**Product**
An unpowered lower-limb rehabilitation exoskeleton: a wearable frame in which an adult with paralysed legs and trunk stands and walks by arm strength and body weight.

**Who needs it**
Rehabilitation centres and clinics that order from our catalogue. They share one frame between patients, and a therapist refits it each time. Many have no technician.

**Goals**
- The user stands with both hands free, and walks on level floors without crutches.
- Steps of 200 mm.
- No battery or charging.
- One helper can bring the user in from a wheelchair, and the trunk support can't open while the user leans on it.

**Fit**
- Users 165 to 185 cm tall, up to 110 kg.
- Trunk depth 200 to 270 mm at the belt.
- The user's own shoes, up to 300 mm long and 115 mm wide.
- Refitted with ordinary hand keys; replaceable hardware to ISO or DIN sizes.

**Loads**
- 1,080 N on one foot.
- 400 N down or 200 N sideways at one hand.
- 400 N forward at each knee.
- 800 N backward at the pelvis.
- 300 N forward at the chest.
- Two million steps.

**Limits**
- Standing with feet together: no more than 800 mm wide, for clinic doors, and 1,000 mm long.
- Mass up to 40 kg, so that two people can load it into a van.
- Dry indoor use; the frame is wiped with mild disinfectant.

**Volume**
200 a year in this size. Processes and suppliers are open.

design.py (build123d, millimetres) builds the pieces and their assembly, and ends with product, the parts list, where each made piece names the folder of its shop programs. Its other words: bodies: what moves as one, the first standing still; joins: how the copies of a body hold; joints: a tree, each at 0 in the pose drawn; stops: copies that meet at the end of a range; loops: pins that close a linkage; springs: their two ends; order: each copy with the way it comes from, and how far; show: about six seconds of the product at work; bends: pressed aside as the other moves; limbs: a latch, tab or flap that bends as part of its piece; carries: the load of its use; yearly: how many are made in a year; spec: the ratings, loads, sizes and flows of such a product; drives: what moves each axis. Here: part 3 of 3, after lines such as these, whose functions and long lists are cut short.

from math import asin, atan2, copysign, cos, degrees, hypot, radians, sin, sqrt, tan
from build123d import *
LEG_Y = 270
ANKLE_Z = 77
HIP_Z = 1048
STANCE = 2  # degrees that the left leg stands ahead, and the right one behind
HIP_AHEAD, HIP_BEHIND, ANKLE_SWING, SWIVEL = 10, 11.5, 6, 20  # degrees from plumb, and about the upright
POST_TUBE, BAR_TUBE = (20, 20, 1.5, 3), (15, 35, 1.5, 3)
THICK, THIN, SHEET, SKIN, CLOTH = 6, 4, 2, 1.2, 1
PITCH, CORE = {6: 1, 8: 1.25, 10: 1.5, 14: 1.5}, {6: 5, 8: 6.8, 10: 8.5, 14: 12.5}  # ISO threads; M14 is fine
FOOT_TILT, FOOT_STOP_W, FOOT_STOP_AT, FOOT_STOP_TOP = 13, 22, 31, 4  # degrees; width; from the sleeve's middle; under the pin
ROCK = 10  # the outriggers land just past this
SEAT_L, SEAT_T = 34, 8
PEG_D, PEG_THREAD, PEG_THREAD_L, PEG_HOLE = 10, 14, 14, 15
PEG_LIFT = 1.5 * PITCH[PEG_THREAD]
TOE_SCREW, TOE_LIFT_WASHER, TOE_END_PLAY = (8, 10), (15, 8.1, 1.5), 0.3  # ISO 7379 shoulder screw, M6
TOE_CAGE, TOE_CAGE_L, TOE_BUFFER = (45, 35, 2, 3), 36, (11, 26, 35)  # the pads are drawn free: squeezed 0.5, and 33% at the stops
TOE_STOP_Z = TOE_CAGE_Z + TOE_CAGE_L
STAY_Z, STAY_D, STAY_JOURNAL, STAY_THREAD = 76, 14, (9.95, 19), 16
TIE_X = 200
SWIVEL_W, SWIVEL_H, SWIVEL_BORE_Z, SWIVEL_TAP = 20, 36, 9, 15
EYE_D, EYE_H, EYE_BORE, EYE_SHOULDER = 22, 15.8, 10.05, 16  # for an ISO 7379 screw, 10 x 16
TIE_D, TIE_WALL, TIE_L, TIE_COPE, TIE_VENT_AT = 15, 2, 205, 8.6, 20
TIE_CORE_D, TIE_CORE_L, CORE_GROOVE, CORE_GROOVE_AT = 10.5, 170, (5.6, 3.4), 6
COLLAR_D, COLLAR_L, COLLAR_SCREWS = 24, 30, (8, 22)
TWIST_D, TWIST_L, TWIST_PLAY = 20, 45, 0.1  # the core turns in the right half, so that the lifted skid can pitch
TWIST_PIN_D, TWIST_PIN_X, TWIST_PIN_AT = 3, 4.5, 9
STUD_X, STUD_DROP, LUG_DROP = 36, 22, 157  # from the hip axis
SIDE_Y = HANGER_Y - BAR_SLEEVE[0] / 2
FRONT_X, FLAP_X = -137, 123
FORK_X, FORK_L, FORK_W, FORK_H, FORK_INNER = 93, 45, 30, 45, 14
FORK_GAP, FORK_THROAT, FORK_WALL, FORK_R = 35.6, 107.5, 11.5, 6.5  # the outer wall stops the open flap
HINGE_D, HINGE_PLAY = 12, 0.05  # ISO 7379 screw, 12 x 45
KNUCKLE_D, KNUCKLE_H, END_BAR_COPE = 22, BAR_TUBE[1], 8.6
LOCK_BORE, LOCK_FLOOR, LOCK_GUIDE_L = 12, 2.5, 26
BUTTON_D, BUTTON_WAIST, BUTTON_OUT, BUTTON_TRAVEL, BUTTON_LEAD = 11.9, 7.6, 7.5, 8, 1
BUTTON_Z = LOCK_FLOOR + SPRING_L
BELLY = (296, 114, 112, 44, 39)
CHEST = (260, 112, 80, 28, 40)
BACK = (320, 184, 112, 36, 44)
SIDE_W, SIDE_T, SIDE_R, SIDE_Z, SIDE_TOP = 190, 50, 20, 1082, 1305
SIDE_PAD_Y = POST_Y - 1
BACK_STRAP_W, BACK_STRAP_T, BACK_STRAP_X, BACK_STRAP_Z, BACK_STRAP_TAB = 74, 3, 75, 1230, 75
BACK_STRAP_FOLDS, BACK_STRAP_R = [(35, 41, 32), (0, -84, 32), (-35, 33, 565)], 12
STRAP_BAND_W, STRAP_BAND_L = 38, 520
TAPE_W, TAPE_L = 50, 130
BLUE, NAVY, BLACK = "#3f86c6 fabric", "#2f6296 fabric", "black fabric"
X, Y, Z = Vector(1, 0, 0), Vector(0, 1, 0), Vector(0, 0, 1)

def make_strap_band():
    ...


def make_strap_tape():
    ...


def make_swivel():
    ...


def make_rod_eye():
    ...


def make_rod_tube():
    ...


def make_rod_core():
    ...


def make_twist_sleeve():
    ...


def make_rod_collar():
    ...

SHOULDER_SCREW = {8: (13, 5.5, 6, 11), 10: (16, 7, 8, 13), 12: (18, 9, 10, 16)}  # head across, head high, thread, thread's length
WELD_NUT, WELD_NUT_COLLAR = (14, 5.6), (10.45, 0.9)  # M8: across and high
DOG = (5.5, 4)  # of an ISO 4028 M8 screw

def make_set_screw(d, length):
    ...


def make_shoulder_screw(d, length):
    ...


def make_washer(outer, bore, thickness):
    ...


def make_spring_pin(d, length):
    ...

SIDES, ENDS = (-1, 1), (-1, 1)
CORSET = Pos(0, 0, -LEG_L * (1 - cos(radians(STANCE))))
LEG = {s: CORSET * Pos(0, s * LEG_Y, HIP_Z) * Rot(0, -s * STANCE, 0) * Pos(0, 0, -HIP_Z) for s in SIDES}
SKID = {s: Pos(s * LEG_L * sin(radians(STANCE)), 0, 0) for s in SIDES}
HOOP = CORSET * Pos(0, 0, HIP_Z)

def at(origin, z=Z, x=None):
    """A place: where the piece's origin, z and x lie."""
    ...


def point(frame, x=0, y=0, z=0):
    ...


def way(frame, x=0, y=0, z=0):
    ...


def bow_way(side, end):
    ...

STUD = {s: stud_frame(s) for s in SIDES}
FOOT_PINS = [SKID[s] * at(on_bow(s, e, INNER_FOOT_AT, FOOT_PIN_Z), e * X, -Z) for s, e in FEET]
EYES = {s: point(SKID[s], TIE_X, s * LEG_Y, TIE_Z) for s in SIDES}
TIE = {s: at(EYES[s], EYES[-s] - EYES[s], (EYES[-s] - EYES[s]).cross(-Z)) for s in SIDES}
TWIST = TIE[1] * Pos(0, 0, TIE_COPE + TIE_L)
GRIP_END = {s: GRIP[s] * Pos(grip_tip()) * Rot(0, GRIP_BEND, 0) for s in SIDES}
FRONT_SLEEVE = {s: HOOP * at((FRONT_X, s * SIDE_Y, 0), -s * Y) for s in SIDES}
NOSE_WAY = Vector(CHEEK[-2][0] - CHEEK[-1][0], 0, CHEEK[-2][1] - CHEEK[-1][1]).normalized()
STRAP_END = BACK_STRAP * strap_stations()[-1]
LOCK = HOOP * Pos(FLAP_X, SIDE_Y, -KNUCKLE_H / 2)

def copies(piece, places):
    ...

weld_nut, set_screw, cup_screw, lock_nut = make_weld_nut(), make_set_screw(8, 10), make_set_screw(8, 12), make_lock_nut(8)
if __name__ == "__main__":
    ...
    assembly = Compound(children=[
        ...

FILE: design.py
        STRAP_END * Pos(-STRAP_BAND_L / 2, 0, BACK_STRAP_T / 2) * make_strap_band(),  # Strap band-1
        *copies(make_strap_tape(), [STRAP_END * Pos(-TAPE_L / 2 - 10, 0, -BACK_STRAP_T / 2 - SHEET), CORSET * at((0, SIDE_PAD_Y + SIDE_T / 2, BACK_STRAP_Z), Y)]),  # Strap tape
        *copies(make_swivel(), [SKID[s] * Pos(TIE_X, s * LEG_Y, STAY_Z) for s in SIDES]),  # Swivel
        *copies(make_washer(16, 8.4, 1.6), [SKID[s] * at((TIE_X + SWIVEL_W / 2, s * LEG_Y, STAY_Z), X) for s in SIDES]),  # Friction washer
        *copies(lock_nut, [SKID[s] * at((TIE_X + SWIVEL_W / 2 + 1.6, s * LEG_Y, STAY_Z), X) for s in SIDES]),  # Stay nut
        *copies(make_shoulder_screw(10, EYE_SHOULDER), [Pos(EYES[s] + Z * EYE_SHOULDER / 2) for s in SIDES]),  # Eye screw
        *copies(make_rod_eye(), [Pos(EYES[s] - Z * EYE_H / 2) for s in SIDES]),  # Rod eye
        *copies(make_rod_tube(), TIE.values()),  # Rod tube
        TWIST * Pos(0, 0, TWIST_PIN_AT - CORE_GROOVE_AT) * make_rod_core(),  # Rod core-1
        TWIST * make_twist_sleeve(),  # Twist sleeve-1
        TWIST * at((TWIST_PIN_X, 0, TWIST_PIN_AT), Y) * make_spring_pin(TWIST_PIN_D, 16),  # Twist pin-1
        TIE[-1] * at((0, 0, TIE_COPE + TIE_L), Z, Y) * make_rod_collar(),  # Rod collar-1
        *copies(make_set_screw(6, 8), [TIE[-1] * at((0, TIE_CORE_D / 2 + 8, TIE_COPE + TIE_L + along), Y) for along in COLLAR_SCREWS]),  # Rod screw
    ])


# Product
def made(material, finish, *names, **more):
    return {name: {"folder": name.lower().replace(" ", "_"), "material": material, "finish": finish, **more} for name in names}


def bought(standard, *names, **more):
    return {name: {"bought": standard, **more} for name in names}


def thread(male, d, pitch, start, end):
    return [{"male": male, "d": d, "pitch": pitch, "from": [0, 0, start], "to": [0, 0, end]}]


STEEL, TOUGH, BLACK_COAT = "mild steel S235", "structural steel S355", "black paint"
NUT_THREAD = thread(False, 8, PITCH[8], -WELD_NUT_COLLAR[1], WELD_NUT[1])
BRONZE = {"material": "phosphor bronze", "finish": "phosphor bronze"}
PIECES = {
    **made("alloy steel 42CrMo4", "chrome", "Lower upright", "Rod core"),  # as sold, about 30 HRC; neither is welded
    **made(TOUGH, "chrome", "Skid rail", "Skid bow", "Cross bar", "Middle bar", "Outrigger", "Stay", "Cheek", "Rocker", "Socket", "Rib", "Toe cage", "Toe stop", "Upper upright", "Lug"),
    **made(TOUGH, "chrome", "Gusset", "Handle rail", "Grip", "Hanger plate", "Hanger clamp", "Hip pin", "Stud pin", "Corner front sleeve", "Corner plate", "Corner side sleeve", "Front bar", "Knee arm", "Chest arm", "Post"),
    **made(TOUGH, BLACK_COAT, "Side bar", "Knee clamp", "Knee shell"),
    **made(STEEL, "chrome", "Foot sleeve", "Foot stop", "Inner shoe", "Outer shoe", "Nose plate", "Stay plate", "Pivot sleeve", "Hip sleeve", "Grip sleeve"),
    **made(STEEL, "chrome", "Link plate", "Post socket", "Flap sleeve", "Back plate", "Side plate", "Chest tube"),
    **made(STEEL, "chrome", "Outrigger nut", "Chest nut", folder="pipe_nut"),
    **made(STEEL, "chrome", "Swivel", "Rod eye", "Rod tube", "Rod collar", "Twist sleeve"),
    **made(STEEL, "zinc steel", "Stud head", "Stud", "Buffer spacer"),
    **made("steel C45", "zinc steel", "Ankle pin"),
    **made("steel C45", "zinc steel", "Buffer peg", threads=thread(True, PEG_THREAD, PITCH[PEG_THREAD], 0, -PEG_THREAD_L)),
    **made(TOUGH, "zinc steel", "Buffer washer"),
    **made(TOUGH, "chrome", "Buffer seat", threads=thread(False, PEG_THREAD, PITCH[PEG_THREAD], 0, SEAT_T)),
    **made("free-cutting steel 11SMnPb30", "zinc steel", "Dished washer"),

    **made(STEEL, BLACK_COAT, "Strap eye", "Arm sleeve", "Hinge fork", "Lock fork", "End bar", "Flap knuckle", "Lock barrel"),
    **made("aluminium 5052-H32", BLACK_COAT, "Foot tray", "Heel cup"),
    **made("rubber NR", "black rubber", "Inner sole", "Outer sole", "Hip buffer", "Foot mat"),
    **made("TPU", "black rubber", "Ankle buffer", "Toe buffer"),
    **made("stainless steel 303", "#c0281e paint", "Lock button"),
    **made("spring steel", "spring steel", "Lock spring"),
    **made("foam", "black foam", "Belly foam", "Chest foam", "Back foam", "Side foam", "Hip pad foam", "Knee foam"),
    **made("fabric", BLUE, "Gaiter", "Side shield", "Knee cover", "Knee edge", "Knee strap", "Knee loop", "Belly cover", "Chest cover", "Back cover", "Belly end", "Chest end", "Back end", "Side cover", "Side cap", "Hip pad face", "Back strap"),
    **made("fabric", NAVY, "Strap band"),
    **made("fabric", BLACK, "Foot strap", "Foot hook tape", "Knee tape", "Safety belt", "Hip pad binding", "Strap tape"),
    **{f"{pad} zip": {"bought": f"open-end coil zip, {size[0]} long", "material": "fabric", "finish": BLUE, "grams": 8} for pad, size in (("Belly", BELLY), ("Chest", CHEST), ("Back", BACK))},
    **bought("DIN 929 M8 weld nut", "Upright nut", "Post nut", "Width nut", "Depth nut", "Flap nut", material="steel", finish="chrome", grams=5, threads=NUT_THREAD),
    **bought("DIN 929 M8 weld nut", "Knee clamp nut", "Arm nut", material="steel", finish=BLACK_COAT, grams=5, threads=NUT_THREAD),
    **bought("ISO4026 M8x10", "Upright screw", "Knee clamp screw", "Post screw", "Width screw", "Depth screw", "Flap screw"),
    **bought("ISO 4029 cup-point set screw M8 x 12", "Arm screw", material="steel", finish="blackened steel", grams=3, threads=thread(True, 8, 1.25, 0, -12)),
    **bought("ISO 4028 dog-point set screw M8 x 12", "Grip screw", material="steel", finish="blackened steel", grams=3, threads=thread(True, 8, 1.25, 0, DOG[1] - 12)),
    **bought("ISO4026 M6x10", "Outrigger screw"),
    **bought("ISO4026 M6x8", "Chest screw", "Rod screw"),
    **bought("ISO4762 M6x35", "Balance screw"),
    **bought("ISO 8752 spring pin 3 x 16", "Twist pin", "Lock pin", material="steel", finish="blackened steel", grams=0.6),
    **bought("ISO7380 M10x25", "Height screw"),
    **bought("ISO7380 M8x16", "Ankle screw with thread lock", "Hip screw with thread lock"),
    **bought("ISO7380 M6x12", "Link screw with thread lock", "Belt screw"),
    **bought("ISO7380 M6x8", "Tray screw"),
    **bought("ISO7040 M8", "Buffer nut", "Stay nut"),
    **bought("ISO7040 M10", "Hinge nut"),
    **bought("DIN6799 6", "Foot clip"),
    **bought("grooved clevis pin 8 x 90", "Foot pin", material="steel", finish="zinc steel", grams=36),
    **bought("NYLON M8", "Friction washer"),
    **bought("ISO7089 M6", "Belt washer"),
    **bought("ISO7089 M4", "Rivet washer"),
    **bought("RIVET 4x4.3", "Strap rivet"),
    **bought("ISO 7093 M8 large washer", "Ankle washer", material="steel", finish="zinc steel", grams=6),
    **bought("ISO 7379 shoulder screw 12 x 45, M10", "Hinge screw", material="steel", finish="blackened steel", grams=65, threads=thread(True, 10, 1.5, -FORK_H, -FORK_H - SHOULDER_SCREW[HINGE_D][3])),
    **bought("ISO 7379 shoulder screw 10 x 16, M8, with thread lock", "Eye screw", material="steel", finish="zinc steel", grams=24, threads=thread(True, 8, 1.25, -EYE_SHOULDER, -EYE_SHOULDER - SHOULDER_SCREW[10][3])),
    **bought("ISO 7379 shoulder screw 8 x 10, M6, with thread lock", "Toe screw", material="steel", finish="blackened steel", grams=11, threads=thread(True, 6, 1, -TOE_SCREW[1], -TOE_SCREW[1] - SHOULDER_SCREW[TOE_SCREW[0]][3])),
    **bought("flanged PTFE-lined plain bush 18 x 20 x 12", "Ankle bush", **BRONZE, grams=8),
    **bought("flanged PTFE-lined plain bush 25 x 28 x 16.5", "Hip bush", **BRONZE, grams=20),
    **bought("PTFE-lined plain bush 20 x 23 x 15", "Toe bush", **BRONZE, grams=12),
    **bought("PTFE-lined thrust washer 10 x 20 x 1.5", "Toe thrust washer", **BRONZE, grams=3),
    **bought("polymer thrust washer 8 x 15 x 1.5", "Toe lift washer", material="acetal (POM)", finish="dark grey plastic", grams=0.3),
    **bought("ribbed plug with a chromed cap for 16 x 1.5 tube", "Grip plug", material="HDPE", finish="chrome", grams=1),
    **bought("ribbed plug with a chromed cap for 18 x 3.5 tube", "Rail plug", material="HDPE", finish="chrome", grams=1),
    **bought("ribbed plug for 16 x 3 tube", "Knee arm plug", material="HDPE", finish="black plastic", grams=0.9),
    **bought("ribbed plug for 20 x 20 tube", "Post plug", material="HDPE", finish="black plastic", grams=2),
}
HAND = {-1: "left", 1: "right"}


def of(side, piece, count=1, first=1):
    """The copies of a piece on one side, where each side has count of them."""
    return [f"{piece}-{first + (side > 0) * count + k}" for k in range(count)]


def one(side, piece, first=1):
    return of(side, piece, 1, first)[0]


def every(side, pieces, count=1):
    return [name for piece in pieces.split(", ") for name in of(side, piece, count)]


def both(pieces, count=1):
    return every(-1, pieces, count) + every(1, pieces, count)


def side_bodies(s):
    return {
        # A skid's two inner feet swivel each on its own pin; they are listed as one body
        f"{HAND[s]} feet": every(s, "Inner sole, Inner shoe, Foot pin, Foot clip", 2),
        f"{HAND[s]} skid": every(s, "Skid rail, Skid bow, Middle bar, Nose plate, Stay plate, Stay, Ankle pin, Ankle washer, Ankle screw with thread lock, Foot tray, Heel cup, Foot mat, Friction washer, Stay nut")
        + every(s, "Cross bar, Foot sleeve, Outrigger, Outer shoe, Outer sole, Outrigger nut, Outrigger screw, Cheek, Buffer seat, Buffer peg, Buffer washer, Ankle buffer, Tray screw, Foot strap, Foot hook tape, Strap eye", 2)
        + every(s, "Foot stop, Strap rivet, Rivet washer", 4),
        f"{HAND[s]} knuckle": every(s, "Pivot sleeve, Rocker, Socket, Toe cage, Toe thrust washer") + every(s, "Ankle bush, Rib, Toe stop, Toe buffer, Toe bush", 2),
        f"{HAND[s]} leg": every(s, "Lower upright, Toe lift washer, Toe screw, Gaiter, Upper upright, Height screw, Upright nut, Upright screw, Gusset, Lug, Hip sleeve, Handle rail, Grip sleeve, Grip, Grip plug, Grip screw")
        + every(s, "Knee clamp, Knee clamp nut, Knee clamp screw, Arm sleeve, Arm nut, Arm screw, Knee arm, Knee shell, Knee foam, Knee cover, Knee strap, Knee loop")
        + every(s, "Hip bush, Dished washer, Hip buffer, Rail plug, Knee arm plug, Knee edge, Knee tape", 2) + [one(s, piece, 3) for piece in ("Arm sleeve", "Arm nut", "Arm screw")] + of(s, "Buffer spacer", 2)[:1],
        f"{HAND[s]} stud": every(s, "Stud head, Stud") + of(s, "Buffer nut", 2) + of(s, "Dished washer", 2, 5) + of(s, "Buffer spacer", 2)[1:],
        f"{HAND[s]} swivel": every(s, "Swivel, Eye screw"),
    }


BODIES = {
    **side_bodies(1), **side_bodies(-1),
    "corset": both("Hanger plate, Hanger clamp, Hip pin, Stud pin, Link plate, Hip screw with thread lock, Link screw with thread lock, Post socket, Post nut, Post screw, Corner front sleeve, Corner plate, Corner side sleeve, Side bar")
    + both("Post, Post plug, Side plate, Chest arm, Chest nut, Chest screw, Belly end, Chest end, Side foam, Side cover, Side cap, Hip pad foam, Hip pad binding, Side shield, Strap tape")
    + both("Width nut, Width screw, Depth nut, Depth screw, Hip pad face", 2) + both("Balance screw", 3)
    + every(-1, "Front bar, Hinge fork, Lock fork, Hinge screw, Hinge nut, Safety belt, Belt washer, Belt screw, Chest tube, Back strap, Strap band")
    + every(-1, "Belly foam, Belly cover, Belly zip, Chest foam, Chest cover, Chest zip"),
    "flap": both("End bar, Back end") + both("Flap nut, Flap screw", 2) + every(-1, "Flap sleeve, Back plate, Flap knuckle, Lock barrel, Lock spring, Lock pin, Back foam, Back cover, Back zip"),
    "button": ["Lock button-1"],
    "right rod": every(1, "Rod eye, Rod tube") + ["Twist sleeve-1", "Twist pin-1"],
    "left rod": every(-1, "Rod eye, Rod tube, Rod collar, Rod core") + of(-1, "Rod screw", 2),
}


def joined(how, base, *others):
    return [[other, base, how] for group in others for other in ([group] if isinstance(group, str) else group)]


def side_joins(s):
    """All welds are TIG, made before plating."""
    a, two = lambda piece, first=1: one(s, piece, first), lambda piece: of(s, piece, 2)
    return [
        *joined("weld", a("Skid bow"), a("Skid rail"), two("Cross bar"), two("Foot sleeve"), two("Outrigger nut")),
        *joined("weld", a("Skid rail"), two("Cross bar"), two("Buffer seat"), two("Cheek"), a("Stay plate")),
        *joined("weld", a("Middle bar"), a("Skid bow"), two("Cheek")[0]), *[[stop, two("Foot sleeve")[k // 2], "weld"] for k, stop in enumerate(of(s, "Foot stop", 4))],
        *joined("weld", a("Nose plate"), two("Cheek")), *joined("weld", a("Stay plate"), two("Cheek"), a("Stay")),
        *[[shoe, rod, "weld"] for shoe, rod in zip(two("Outer shoe"), two("Outrigger"))],
        *[[sole, shoe, "glue"] for sole, shoe in zip(two("Outer sole") + two("Inner sole"), two("Outer shoe") + two("Inner shoe"))],
        *[[buffer, peg, "press"] for buffer, peg in zip(two("Ankle buffer"), two("Buffer peg"))],
        *[[peg, seat, "glue"] for peg, seat in zip(two("Buffer peg"), two("Buffer seat"))],  # thread lock of medium strength
        *joined("weld", a("Foot tray"), a("Heel cup")), *joined("glue", a("Foot tray"), a("Foot mat")),
        *[[hooks, strap, "sew"] for hooks, strap in zip(two("Foot hook tape"), two("Foot strap"))],
        *joined("weld", a("Rocker"), a("Pivot sleeve"), a("Socket"), two("Rib")), *joined("weld", a("Socket"), two("Rib")),
        *joined("weld", a("Toe cage"), a("Socket"), two("Rib"), two("Toe stop")), *joined("glue", a("Toe cage"), two("Toe buffer")),
        *joined("press", a("Pivot sleeve"), two("Ankle bush")), *joined("press", a("Socket"), two("Toe bush")),
        *joined("press", a("Lower upright"), a("Gaiter")),  # its stretch neck grips the upright, and slides up by hand
        *joined("weld", a("Upper upright"), a("Hip sleeve"), a("Gusset"), a("Lug"), a("Upright nut")),
        *joined("weld", a("Handle rail"), a("Gusset"), a("Hip sleeve")), *joined("press", a("Hip sleeve"), two("Hip bush")),
        *joined("weld", a("Grip sleeve"), a("Grip")), *joined("press", a("Grip"), a("Grip plug")), *joined("weld", a("Stud head"), a("Stud")),
        *joined("press", a("Handle rail"), two("Rail plug")), *joined("press", a("Knee arm"), two("Knee arm plug")),
        *joined("weld", a("Knee clamp"), a("Arm sleeve"), a("Knee clamp nut")), *joined("weld", a("Knee shell"), a("Arm sleeve", 3)),
        *[[a("Arm nut", first), a("Arm sleeve", first), "weld"] for first in (1, 3)],
        *joined("sew", a("Knee cover"), two("Knee edge"), a("Knee strap"), a("Knee loop"), two("Knee tape")[0]),
        *joined("sew", a("Knee strap"), two("Knee tape")[1]), *joined("glue", a("Knee shell"), a("Knee foam")),
        *joined("weld", a("Hanger plate"), a("Hip pin"), a("Stud pin")),
        *joined("weld", a("Post socket"), a("Hanger clamp"), a("Post nut")),
        *joined("weld", a("Corner front sleeve"), a("Corner plate"), two("Width nut")), *joined("weld", a("Corner side sleeve"), a("Corner plate"), two("Depth nut")),
        *joined("weld", a("Side bar"), "Hinge fork-1" if s < 0 else "Lock fork-1"),
        *joined("weld", a("End bar"), "Flap knuckle-1" if s < 0 else "Lock barrel-1"), *joined("weld", "Flap sleeve-1", two("Flap nut")),
        *joined("weld", "Chest tube-1", a("Chest nut")),
        *joined("weld", a("Post"), a("Side plate"), a("Chest arm")), *joined("press", a("Post"), a("Post plug")), *joined("glue", a("Side plate"), a("Side foam")),
        *joined("sew", a("Side cover"), a("Side cap"), a("Side shield"), two("Hip pad face")[1]),
        *joined("sew", a("Hip pad binding"), two("Hip pad face")),
        *joined("weld", a("Rod tube"), a("Rod eye"), "Rod collar-1" if s < 0 else "Twist sleeve-1"),
    ]


JOINS = [
    *side_joins(-1), *side_joins(1), ["Twist pin-1", "Twist sleeve-1", "press"], ["Lock pin-1", "Lock barrel-1", "press"], ["Back plate-1", "Flap sleeve-1", "weld"],
    *[join for pad in ("Belly", "Chest", "Back") for join in joined("sew", f"{pad} cover-1", f"{pad} zip-1", both(f"{pad} end"))],
    *joined("sew", "Back strap-1", "Side cover-1", "Strap band-1", "Strap tape-1"), ["Strap tape-2", "Side cover-2", "sew"],
]


def hinge(name, on, moves, where, axis, **more):
    return {"name": name, "type": "hinge", "on": on, "moves": moves, "at": where, "axis": axis, **more}


def swing(back, forth, **still):
    """From plumb, with the frame rocked onto its right skid and these joints set."""
    return {"range": [-back - STANCE, forth - STANCE], "after": {"roll": -ROCK, **{name.replace("_", " "): angle for name, angle in still.items()}}}


# Settings that a therapist fits to the user, in mm from the place as drawn. Screws lock them in use:
#   upright height 125 down to 50 up, in steps of 25: the hip stands 865 to 1040 over the mats; side supports 0 to 150 up
#   corset width and rod length 40 less to 50 more; depth 5 less to 125 more: 172 to 302 between the unloaded cushions
#   balance 30 back to 40 ahead; knee holders 147 down to 290 up, 25 back to 130 ahead, 30 out to 20 in, and in tilt
#   grips 225 back to 75 ahead, in steps of 25; platforms 15 each way
#   outriggers 15 in to 20 out, between the ends of their slots; right out, they end the rock at 9.2 degrees, for standing and short steps
# They are listed as fixed pieces, not as joints
STRAP_ASIDE = 65
FLAP_OPEN = 90 + degrees(atan2(FORK_WALL, FORK_X + FORK_L - FLAP_X) - asin(BAR_TUBE[0] / 2 / hypot(FORK_WALL, FORK_X + FORK_L - FLAP_X)))
JOINTS = [
    # Joints without a range follow the others, through the rod or the buffer studs
    # The frame rocks onto either skid, on the two pins of its inner feet; only the rock to the right is listed
    hinge("roll", "right feet", "right skid", point(FOOT_PINS[2]), X, range=[-ROCK, 0], holds_by="load"),
    hinge("right ankle", "right skid", "right knuckle", point(LEG[1], z=ANKLE_Z), -Y, **swing(ANKLE_SWING, ANKLE_SWING, right_hip=0, left_hip=-2 * STANCE, twist=0)),
    # The corset swivels about the standing upright, and the rod keeps the lifted skid parallel: both toe stops meet together
    hinge("right toe", "right knuckle", "right leg", point(LEG[1], z=TOE_STOP_Z), way(LEG[1], z=1), range=[-SWIVEL, SWIVEL],
          after={"roll": -ROCK, "right ankle": 0, "right hip": 0, "left hip": 0, "left ankle": 0}),
    hinge("right hip", "right leg", "corset", point(LEG[1], z=HIP_Z), Y, **swing(HIP_AHEAD, HIP_BEHIND, right_ankle=-STANCE, left_ankle=-STANCE, right_toe=0, twist=0)),
    hinge("left hip", "corset", "left leg", point(LEG[-1], z=HIP_Z), Y, **swing(HIP_BEHIND, HIP_AHEAD, right_ankle=0, right_hip=0)),
    hinge("left toe", "left leg", "left knuckle", point(LEG[-1], z=TOE_STOP_Z), way(LEG[-1], z=1)),
    hinge("left ankle", "left knuckle", "left skid", point(LEG[-1], z=ANKLE_Z), -Y, **swing(ANKLE_SWING, ANKLE_SWING, right_hip=0, left_hip=-2 * STANCE, twist=0)),
    hinge("left feet", "left skid", "left feet", point(FOOT_PINS[0]), X, range=[-FOOT_TILT, FOOT_TILT], slack=True, after={"roll": -ROCK}),
    *[hinge(f"{HAND[s]} stud", "corset", f"{HAND[s]} stud", point(STUD[s]), Y) for s in SIDES],
    hinge("right swivel", "right skid", "right swivel", point(SKID[1], TIE_X, LEG_Y, STAY_Z), X),
    hinge("right eye", "right swivel", "right rod", EYES[1], Z),
    hinge("twist", "right rod", "left rod", point(TWIST, z=TWIST_L / 2), way(TWIST, z=1)),
    hinge("left eye", "left rod", "left swivel", EYES[-1], Z),
    hinge("flap", "corset", "flap", point(HOOP, FLAP_X, -SIDE_Y), -Z, range=[0, FLAP_OPEN], after={"button": BUTTON_TRAVEL, "strap": STRAP_ASIDE}),
    {"name": "button", "type": "slide", "on": "flap", "moves": "button", "at": point(LOCK, z=KNUCKLE_H), "axis": -Z, "range": [0, BUTTON_TRAVEL]},
]
LOOPS = [
    *[{"between": ["left swivel", "left skid"], "at": point(SKID[-1], TIE_X + end * (SWIVEL_W / 2 - 2), -LEG_Y, STAY_Z), "axis": X} for end in ENDS],
    *[{"between": [f"{HAND[s]} stud", f"{HAND[s]} leg"], "type": "slot", "at": point(LEG[s], STUD_X, 0, HIP_Z - LUG_DROP), "axis": Y, "along": way(STUD[s], z=1)} for s in SIDES],
]


def put(names, source=None, travel=40):
    step = {"put": [names] if isinstance(names, str) else list(names)}
    return step if source is None else {**step, "from": source, "travel": travel}


def group(name, *steps):
    return {"group": name, "steps": list(steps)}


def in_place(name, how):
    return {"put": [name], "in_place": how}


def skid_order(s):
    a, two, hand, out, up = lambda piece: one(s, piece), lambda piece: of(s, piece, 2), HAND[s], s * Y, way(LEG[s], z=1)
    rivets, washers = of(s, "Strap rivet", 4), of(s, "Rivet washer", 4)
    outriggers = [f"{hand} {end} outrigger" for end in ("front", "rear")]
    # Until the ankle is pinned, the pegs stand backed off in wet thread lock, and washers and buffers lie on the seats
    back, unloaded = way(LEG[s], x=1), {"aside": {name: -PEG_LIFT * Z for name in every(s, "Buffer peg, Buffer washer, Ankle buffer", 2)}}
    return [
        *[group(name, put(two("Outrigger")[k]), put(two("Outer shoe")[k], -Z), put(two("Outer sole")[k], -Z)) for k, name in enumerate(outriggers)],
        group(f"{hand} knuckle", put(a("Rocker")), put(a("Pivot sleeve"), -up), put(a("Socket"), up), put(two("Rib"), up, 100), put(a("Toe cage"), up, 50), put(two("Toe stop"), up),
              put(two("Ankle bush")[0], -Y), put(two("Ankle bush")[1], Y), put(a("Toe thrust washer"), up, 110), *[put(bush, up, 110) for bush in two("Toe bush")],
              *[{"put": [pad], "path": [-end * TOE_BUFFER[0] * back, 60 * up]} for pad, end in zip(two("Toe buffer"), ENDS)],
              put(a("Lower upright"), up, 110), put(a("Toe lift washer"), -up, 50), put(a("Toe screw"), -up, 60)),
        group(f"{hand} platform", put(a("Foot tray")), put(a("Heel cup"), Z), put(a("Foot mat"), Z), put(two("Strap eye"), Z), *[in_place(strap, "threaded") for strap in two("Foot strap")],
              *[put(hooks, end * X, 45) for hooks, end in zip(two("Foot hook tape"), ENDS)],
              put(washers[::2], Y, 20), put(washers[1::2], -Y, 20), put(rivets[::2], -Y, 20), put(rivets[1::2], Y, 20)),
        group(f"{hand} skid", put(a("Skid bow")), put(a("Skid rail"), out, 90), put(two("Cross bar"), Z), put(two("Foot sleeve"), -Z), put(of(s, "Foot stop", 4), -Z), put(two("Outrigger nut"), Z), put(two("Buffer seat"), Z),
              put(a("Stay plate"), Z), put(a("Stay"), X), put(two("Cheek")[0], Z, 80), put(two("Cheek")[1], out), put(a("Nose plate"), NOSE_WAY.cross(Y)), put(a("Middle bar"), Z, 70),
              put(two("Inner shoe"), -Z), *[put(pin, end * X, 100) for pin, end in zip(two("Foot pin"), ENDS)], put(two("Foot clip"), Z, 20), put(two("Inner sole"), -Z),
              *[put("@" + name, bow_way(s, end), 100) for name, end in zip(outriggers, ENDS)], put(two("Outrigger screw"), Z, 20),
              put(two("Buffer peg"), Z, 70), put(two("Buffer washer"), Z, 70), put(two("Ankle buffer"), Z, 70), put(f"@{hand} knuckle", Z, 70) | unloaded, put(a("Ankle pin"), -out, 60) | unloaded,
              put(a("Ankle washer"), out), put(a("Ankle screw with thread lock"), out),
              put(f"@{hand} platform", Z, 70), put(two("Tray screw"), Z, 20),
              put(a("Swivel"), X, 50), put(a("Friction washer"), X), put(a("Stay nut"), X)),
        put(f"@{hand} skid", Z, 100),
    ]


def leg_order(s):
    a, two, hand, out = lambda piece, first=1: one(s, piece, first), lambda piece, first=1: of(s, piece, 2, first), HAND[s], s * Y
    up, back, down = way(LEG[s], z=1), way(LEG[s], x=1), way(STUD[s], z=1)
    inner, outer, buffers, spacers, nuts = two("Dished washer"), two("Dished washer", 5), two("Hip buffer"), two("Buffer spacer"), two("Buffer nut")
    return [
        put(a("Gaiter"), up, 810),
        group(f"{hand} knee clamp", put(a("Knee clamp")), put(a("Arm sleeve"), out), put(a("Arm nut"), out), put(a("Knee clamp nut"), back)),
        put(f"@{hand} knee clamp", up, 520), put(a("Knee clamp screw"), back, 20),
        group(f"{hand} stud", put(a("Stud head")), put(a("Stud"), down), *[put(name, down, 100) for name in (nuts[0], outer[0], buffers[0], spacers[0], inner[0])]),
        group(f"{hand} upper upright", put(a("Upper upright")), put(a("Hip sleeve"), up), put(a("Gusset"), -back), put(a("Lug"), back), put(a("Handle rail"), up), put(a("Upright nut"), -out),
              *[put(plug, end * back, 20) for plug, end in zip(two("Rail plug"), ENDS)],
              put(two("Hip bush")[0], -Y), put(two("Hip bush")[1], Y), put(f"@{hand} stud", -down, 70), *[put(name, down, 60) for name in (inner[1], buffers[1], spacers[1], outer[1], nuts[1])]),
        put(f"@{hand} upper upright", up, 170), put(a("Height screw"), out), put(a("Upright screw"), -out, 20),
        group(f"{hand} hanger", put(a("Hanger plate")), put([a("Hip pin"), a("Stud pin")], out)),
        put(f"@{hand} hanger", -out, 60), put(a("Link plate"), out), put([a("Hip screw with thread lock"), a("Link screw with thread lock")], out),
        group(f"{hand} corner", put(a("Corner front sleeve")), put(a("Corner plate"), X), put(a("Corner side sleeve"), X), put(two("Width nut"), way(FRONT_SLEEVE[s], y=1)), put(two("Depth nut"), -Z)),
    ]


def corset_order(s):
    a, hand, out = lambda piece: one(s, piece), HAND[s], s * Y
    return [
        group(f"{hand} clamp", put(a("Hanger clamp")), put(a("Post socket"), -out), put(a("Post nut"), X)),
        put(f"@{hand} clamp", -out), put(of(s, "Balance screw", 3), -out),
        group(f"{hand} side bar", put(a("Side bar")), put("Hinge fork-1" if s < 0 else "Lock fork-1", X)),
        put(f"@{hand} side bar", X, 230), put(of(s, "Depth screw", 2), -Z, 20),
    ]


def support_order(s):
    a, hand, out, faces = lambda piece: one(s, piece), HAND[s], s * Y, of(s, "Hip pad face", 2)
    return [
        group(f"{hand} hip pad", put(faces[0]), put(a("Hip pad foam"), out), put(faces[1], out), put(a("Hip pad binding"), out)),
        group(f"{hand} support", put(a("Post")), put(a("Side plate"), -out), put(a("Chest arm"), -X), put(a("Post plug"), -Z),
              put(a("Side foam"), -Z, 510), in_place(a("Side cover"), "wound"), put(a("Side cap"), Z, 60), put(f"@{hand} hip pad", -out), put(a("Side shield"), out),
              put("Back strap-1" if s < 0 else "Strap tape-2", out), *([put("Strap tape-1", Y), put("Strap band-1", -Y)] if s < 0 else [])),
    ]


def cushion_order(pad):
    """The cover is wrapped round its foam and zipped shut."""
    return [put(f"{pad} foam-1", Z, 170), put(both(f"{pad} end"), Z, 140), in_place(f"{pad} cover-1", "wound"), put(f"{pad} zip-1", -Z)]


def fitting_order(s):
    a, hand, out, up, back = lambda piece, first=1: one(s, piece, first), HAND[s], s * Y, way(LEG[s], z=1), way(LEG[s], x=1)
    tapes, plugs = of(s, "Knee tape", 2), of(s, "Knee arm plug", 2)
    return [
        group(f"{hand} grip", put(a("Grip sleeve")), put(a("Grip"), up), put(a("Grip plug"), way(GRIP_END[s], z=1), 20)), put(f"@{hand} grip", -back, 130), put(a("Grip screw"), -out, 20),
        group(f"{hand} knee strap", put(a("Knee strap")), put(tapes[1], out)),
        group(f"{hand} knee holder", put(a("Knee shell")), put(a("Arm sleeve", 3), -back), put(a("Arm nut", 3), -up), put(a("Knee foam"), back, 130),
              in_place(a("Knee cover"), "wound"),  # it is wrapped round the foam and sewn shut
              put(of(s, "Knee edge", 2)[0], -up), put(of(s, "Knee edge", 2)[1], up), put(tapes[0], -out), put(f"@{hand} knee strap", back, 90),
              put(a("Knee arm"), out, 130), put(plugs[0], back, 20), put(plugs[1], -out, 20), put(a("Arm screw", 3), -up, 20), put(a("Knee loop"), -back)),
        put(f"@{hand} knee holder", -back, 200), put(a("Arm screw"), out, 20),
    ]


ALONG_ROD = way(TIE[-1], z=1)
ORDER = [
    *skid_order(1), *skid_order(-1),
    group("right half rod", put("Rod tube-2"), put("Rod eye-2", ALONG_ROD), put("Twist sleeve-1", -ALONG_ROD), put("Rod core-1", -ALONG_ROD, 60), put("Twist pin-1", way(TWIST, y=1), 30)),
    group("left half rod", put("Rod tube-1"), put("Rod eye-1", -ALONG_ROD), put("Rod collar-1", ALONG_ROD)),
    group("rod", put("@right half rod"), put("@left half rod", -ALONG_ROD, 120), put(of(-1, "Rod screw", 2), way(TIE[-1], y=1), 20)),
    put("@rod", Z), put(both("Eye screw"), Z),
    *leg_order(1), *leg_order(-1),
    group("corset front", put("Front bar-1"), *[step for s in SIDES for step in (put(f"@{HAND[s]} corner", s * Y, 150), put(of(s, "Width screw", 2), way(FRONT_SLEEVE[s], y=1), 20))]),
    put("@corset front", Z, 80), *corset_order(-1), *corset_order(1), *cushion_order("Belly"),
    *support_order(-1), *support_order(1),
    group("trunk support", put("Chest tube-1"), put(both("Chest nut"), -Z), *[put(f"@{HAND[s]} support", s * Y, 100) for s in SIDES], put(both("Chest screw"), -Z, 20), *cushion_order("Chest")),
    put("@trunk support", Z, 320), put(both("Post screw"), X, 20), *[put(name, Y) for name in ("Safety belt-1", "Belt washer-1", "Belt screw-1")],
    group("hinge end", put("End bar-1"), put("Flap knuckle-1", -Y)), group("lock end", put("End bar-2"), put("Lock barrel-1", Y)),
    group("flap", put("Flap sleeve-1"), put(both("Flap nut", 2), -Z), put("Back plate-1", -X), put("@hinge end", -Y, 130), put("@lock end", Y, 130), put(both("Flap screw", 2), -Z, 20), *cushion_order("Back")),
    put("@flap", X, 50), put("Hinge screw-1", Z, 80), put("Hinge nut-1", -Z), put("Lock spring-1", Z, 60), put("Lock button-1", Z), put("Lock pin-1", X),
    *fitting_order(-1), *fitting_order(1),
]


def stride(rock, turn, standing=0, swinging=0):
    """Degrees: the rock onto the right skid, the swivel that carries the left side ahead, the right leg behind plumb, and the left leg ahead of it.
    The buffers hold a lifted skid square to its leg; on the floor it lies flat."""
    legs = {"right ankle": standing, "right hip": standing, "left hip": swinging, "left ankle": 0 if rock else swinging}
    return {"roll": -rock, "left feet": rock, "right toe": -turn, **{name: angle - STANCE for name, angle in legs.items()}}


STOPS = {
    "right ankle": (("Rocker-2", "Buffer peg-4"), ("Rocker-2", "Buffer peg-3")),
    "left ankle": (("Rocker-1", "Buffer peg-1"), ("Rocker-1", "Buffer peg-2")),
    "right toe": (("Lower upright-2", "Toe stop-3"), ("Lower upright-2", "Toe stop-4")),
    "left feet": (("Inner shoe-1", "Foot stop-1"), ("Inner shoe-1", "Foot stop-2")),
    "right hip": (("Dished washer-4", "Buffer spacer-4"), ("Dished washer-7", "Buffer spacer-3")),
    "left hip": (("Dished washer-5", "Buffer spacer-1"), ("Dished washer-2", "Buffer spacer-2")),
    "flap": (("Lock barrel-1", "Lock fork-1"), ("End bar-1", "Hinge fork-1")),
    "button": (("Lock button-1", "Lock pin-1"), ("Lock button-1", "Lock pin-1")),
}

product = {
    "name": "Dynamic parapodium",
    "yearly": 200,
    "pieces": PIECES,
    "bodies": BODIES,
    "joins": JOINS,
    "joints": JOINTS,
    "stops": [{"joint": joint["name"], "at": end, "between": pair} for joint in JOINTS if joint["name"] in STOPS for end, pair in zip(joint["range"], STOPS[joint["name"]])],
    "loops": LOOPS,
    "drives": [],  # the user's arms and weight work every axis
    "limbs": [{"name": "strap", "of": "Back strap-1", "box": [[95, -350, -300], [700, 100, 100]], "at": point(STRAP_END, 18 - BACK_STRAP_FOLDS[-1][2]), "axis": -Z, "range": [0, STRAP_ASIDE], "with": ["Strap tape-1", "Strap band-1"]}],
    "springs": [{"copy": "Lock spring-1", "from": ["flap", point(LOCK, z=LOCK_FLOOR)], "to": ["button", point(LOCK, z=BUTTON_Z)]}],
    "bends": [
        *[[buffer, one(s, "Rocker")] for s in SIDES for buffer in of(s, "Ankle buffer", 2)],
        *[[buffer, one(s, "Lower upright")] for s in SIDES for buffer in of(s, "Toe buffer", 2)],
        *[[one(s, "Gaiter"), plate] for s in SIDES for plate in every(s, "Cheek, Toe stop", 2) + every(s, "Nose plate, Toe cage")],
        *[[buffer, washer] for s in SIDES for buffer, washer in zip(of(s, "Hip buffer", 2), of(s, "Dished washer", 2, 5))],
    ],
    "order": ORDER,
    "show": [
        {"move": {"button": BUTTON_TRAVEL, "strap": STRAP_ASIDE}, "seconds": 0.3},
        {"move": {"flap": 90}, "seconds": 0.6},
        {"move": {"flap": 0}, "seconds": 0.6},
        {"move": {"button": 0, "strap": 0}, "seconds": 0.3},
        {"move": stride(ROCK, 0), "seconds": 0.5},
        {"move": stride(0, 0), "seconds": 0.4},
        {"move": stride(0, 0, 4, -4), "seconds": 0.5},
        {"move": stride(0, 0), "seconds": 0.4},
        {"move": stride(ROCK, 0), "seconds": 0.5},
        {"move": stride(ROCK, -18, -1, -2), "seconds": 0.6},
        {"move": stride(ROCK, 18, 1, 3), "seconds": 1.1},
        {"move": stride(ROCK, 18), "seconds": 0.2},
        {"move": stride(0, 18), "seconds": 0.5},
    ],
    "carries": [{"on": both("Foot mat"), "newtons": 1080}],
    "spec": {
        "grams": 30000,
        "loads": [
            {"on": "Grip-1", "newtons": 400, "way": -Z},
            {"on": "Grip-1", "newtons": 200, "way": Y},
            {"on": "Foot mat-2", "newtons": 1080, "way": -Z},
            {"joint": "right toe", "newton_metres": 63},
            {"on": "Knee shell-1", "newtons": 400, "way": -X},
            {"on": "Flap sleeve-1", "newtons": 800, "way": X},
            {"on": "Chest tube-1", "newtons": 300, "way": -X},
        ],
    },
}
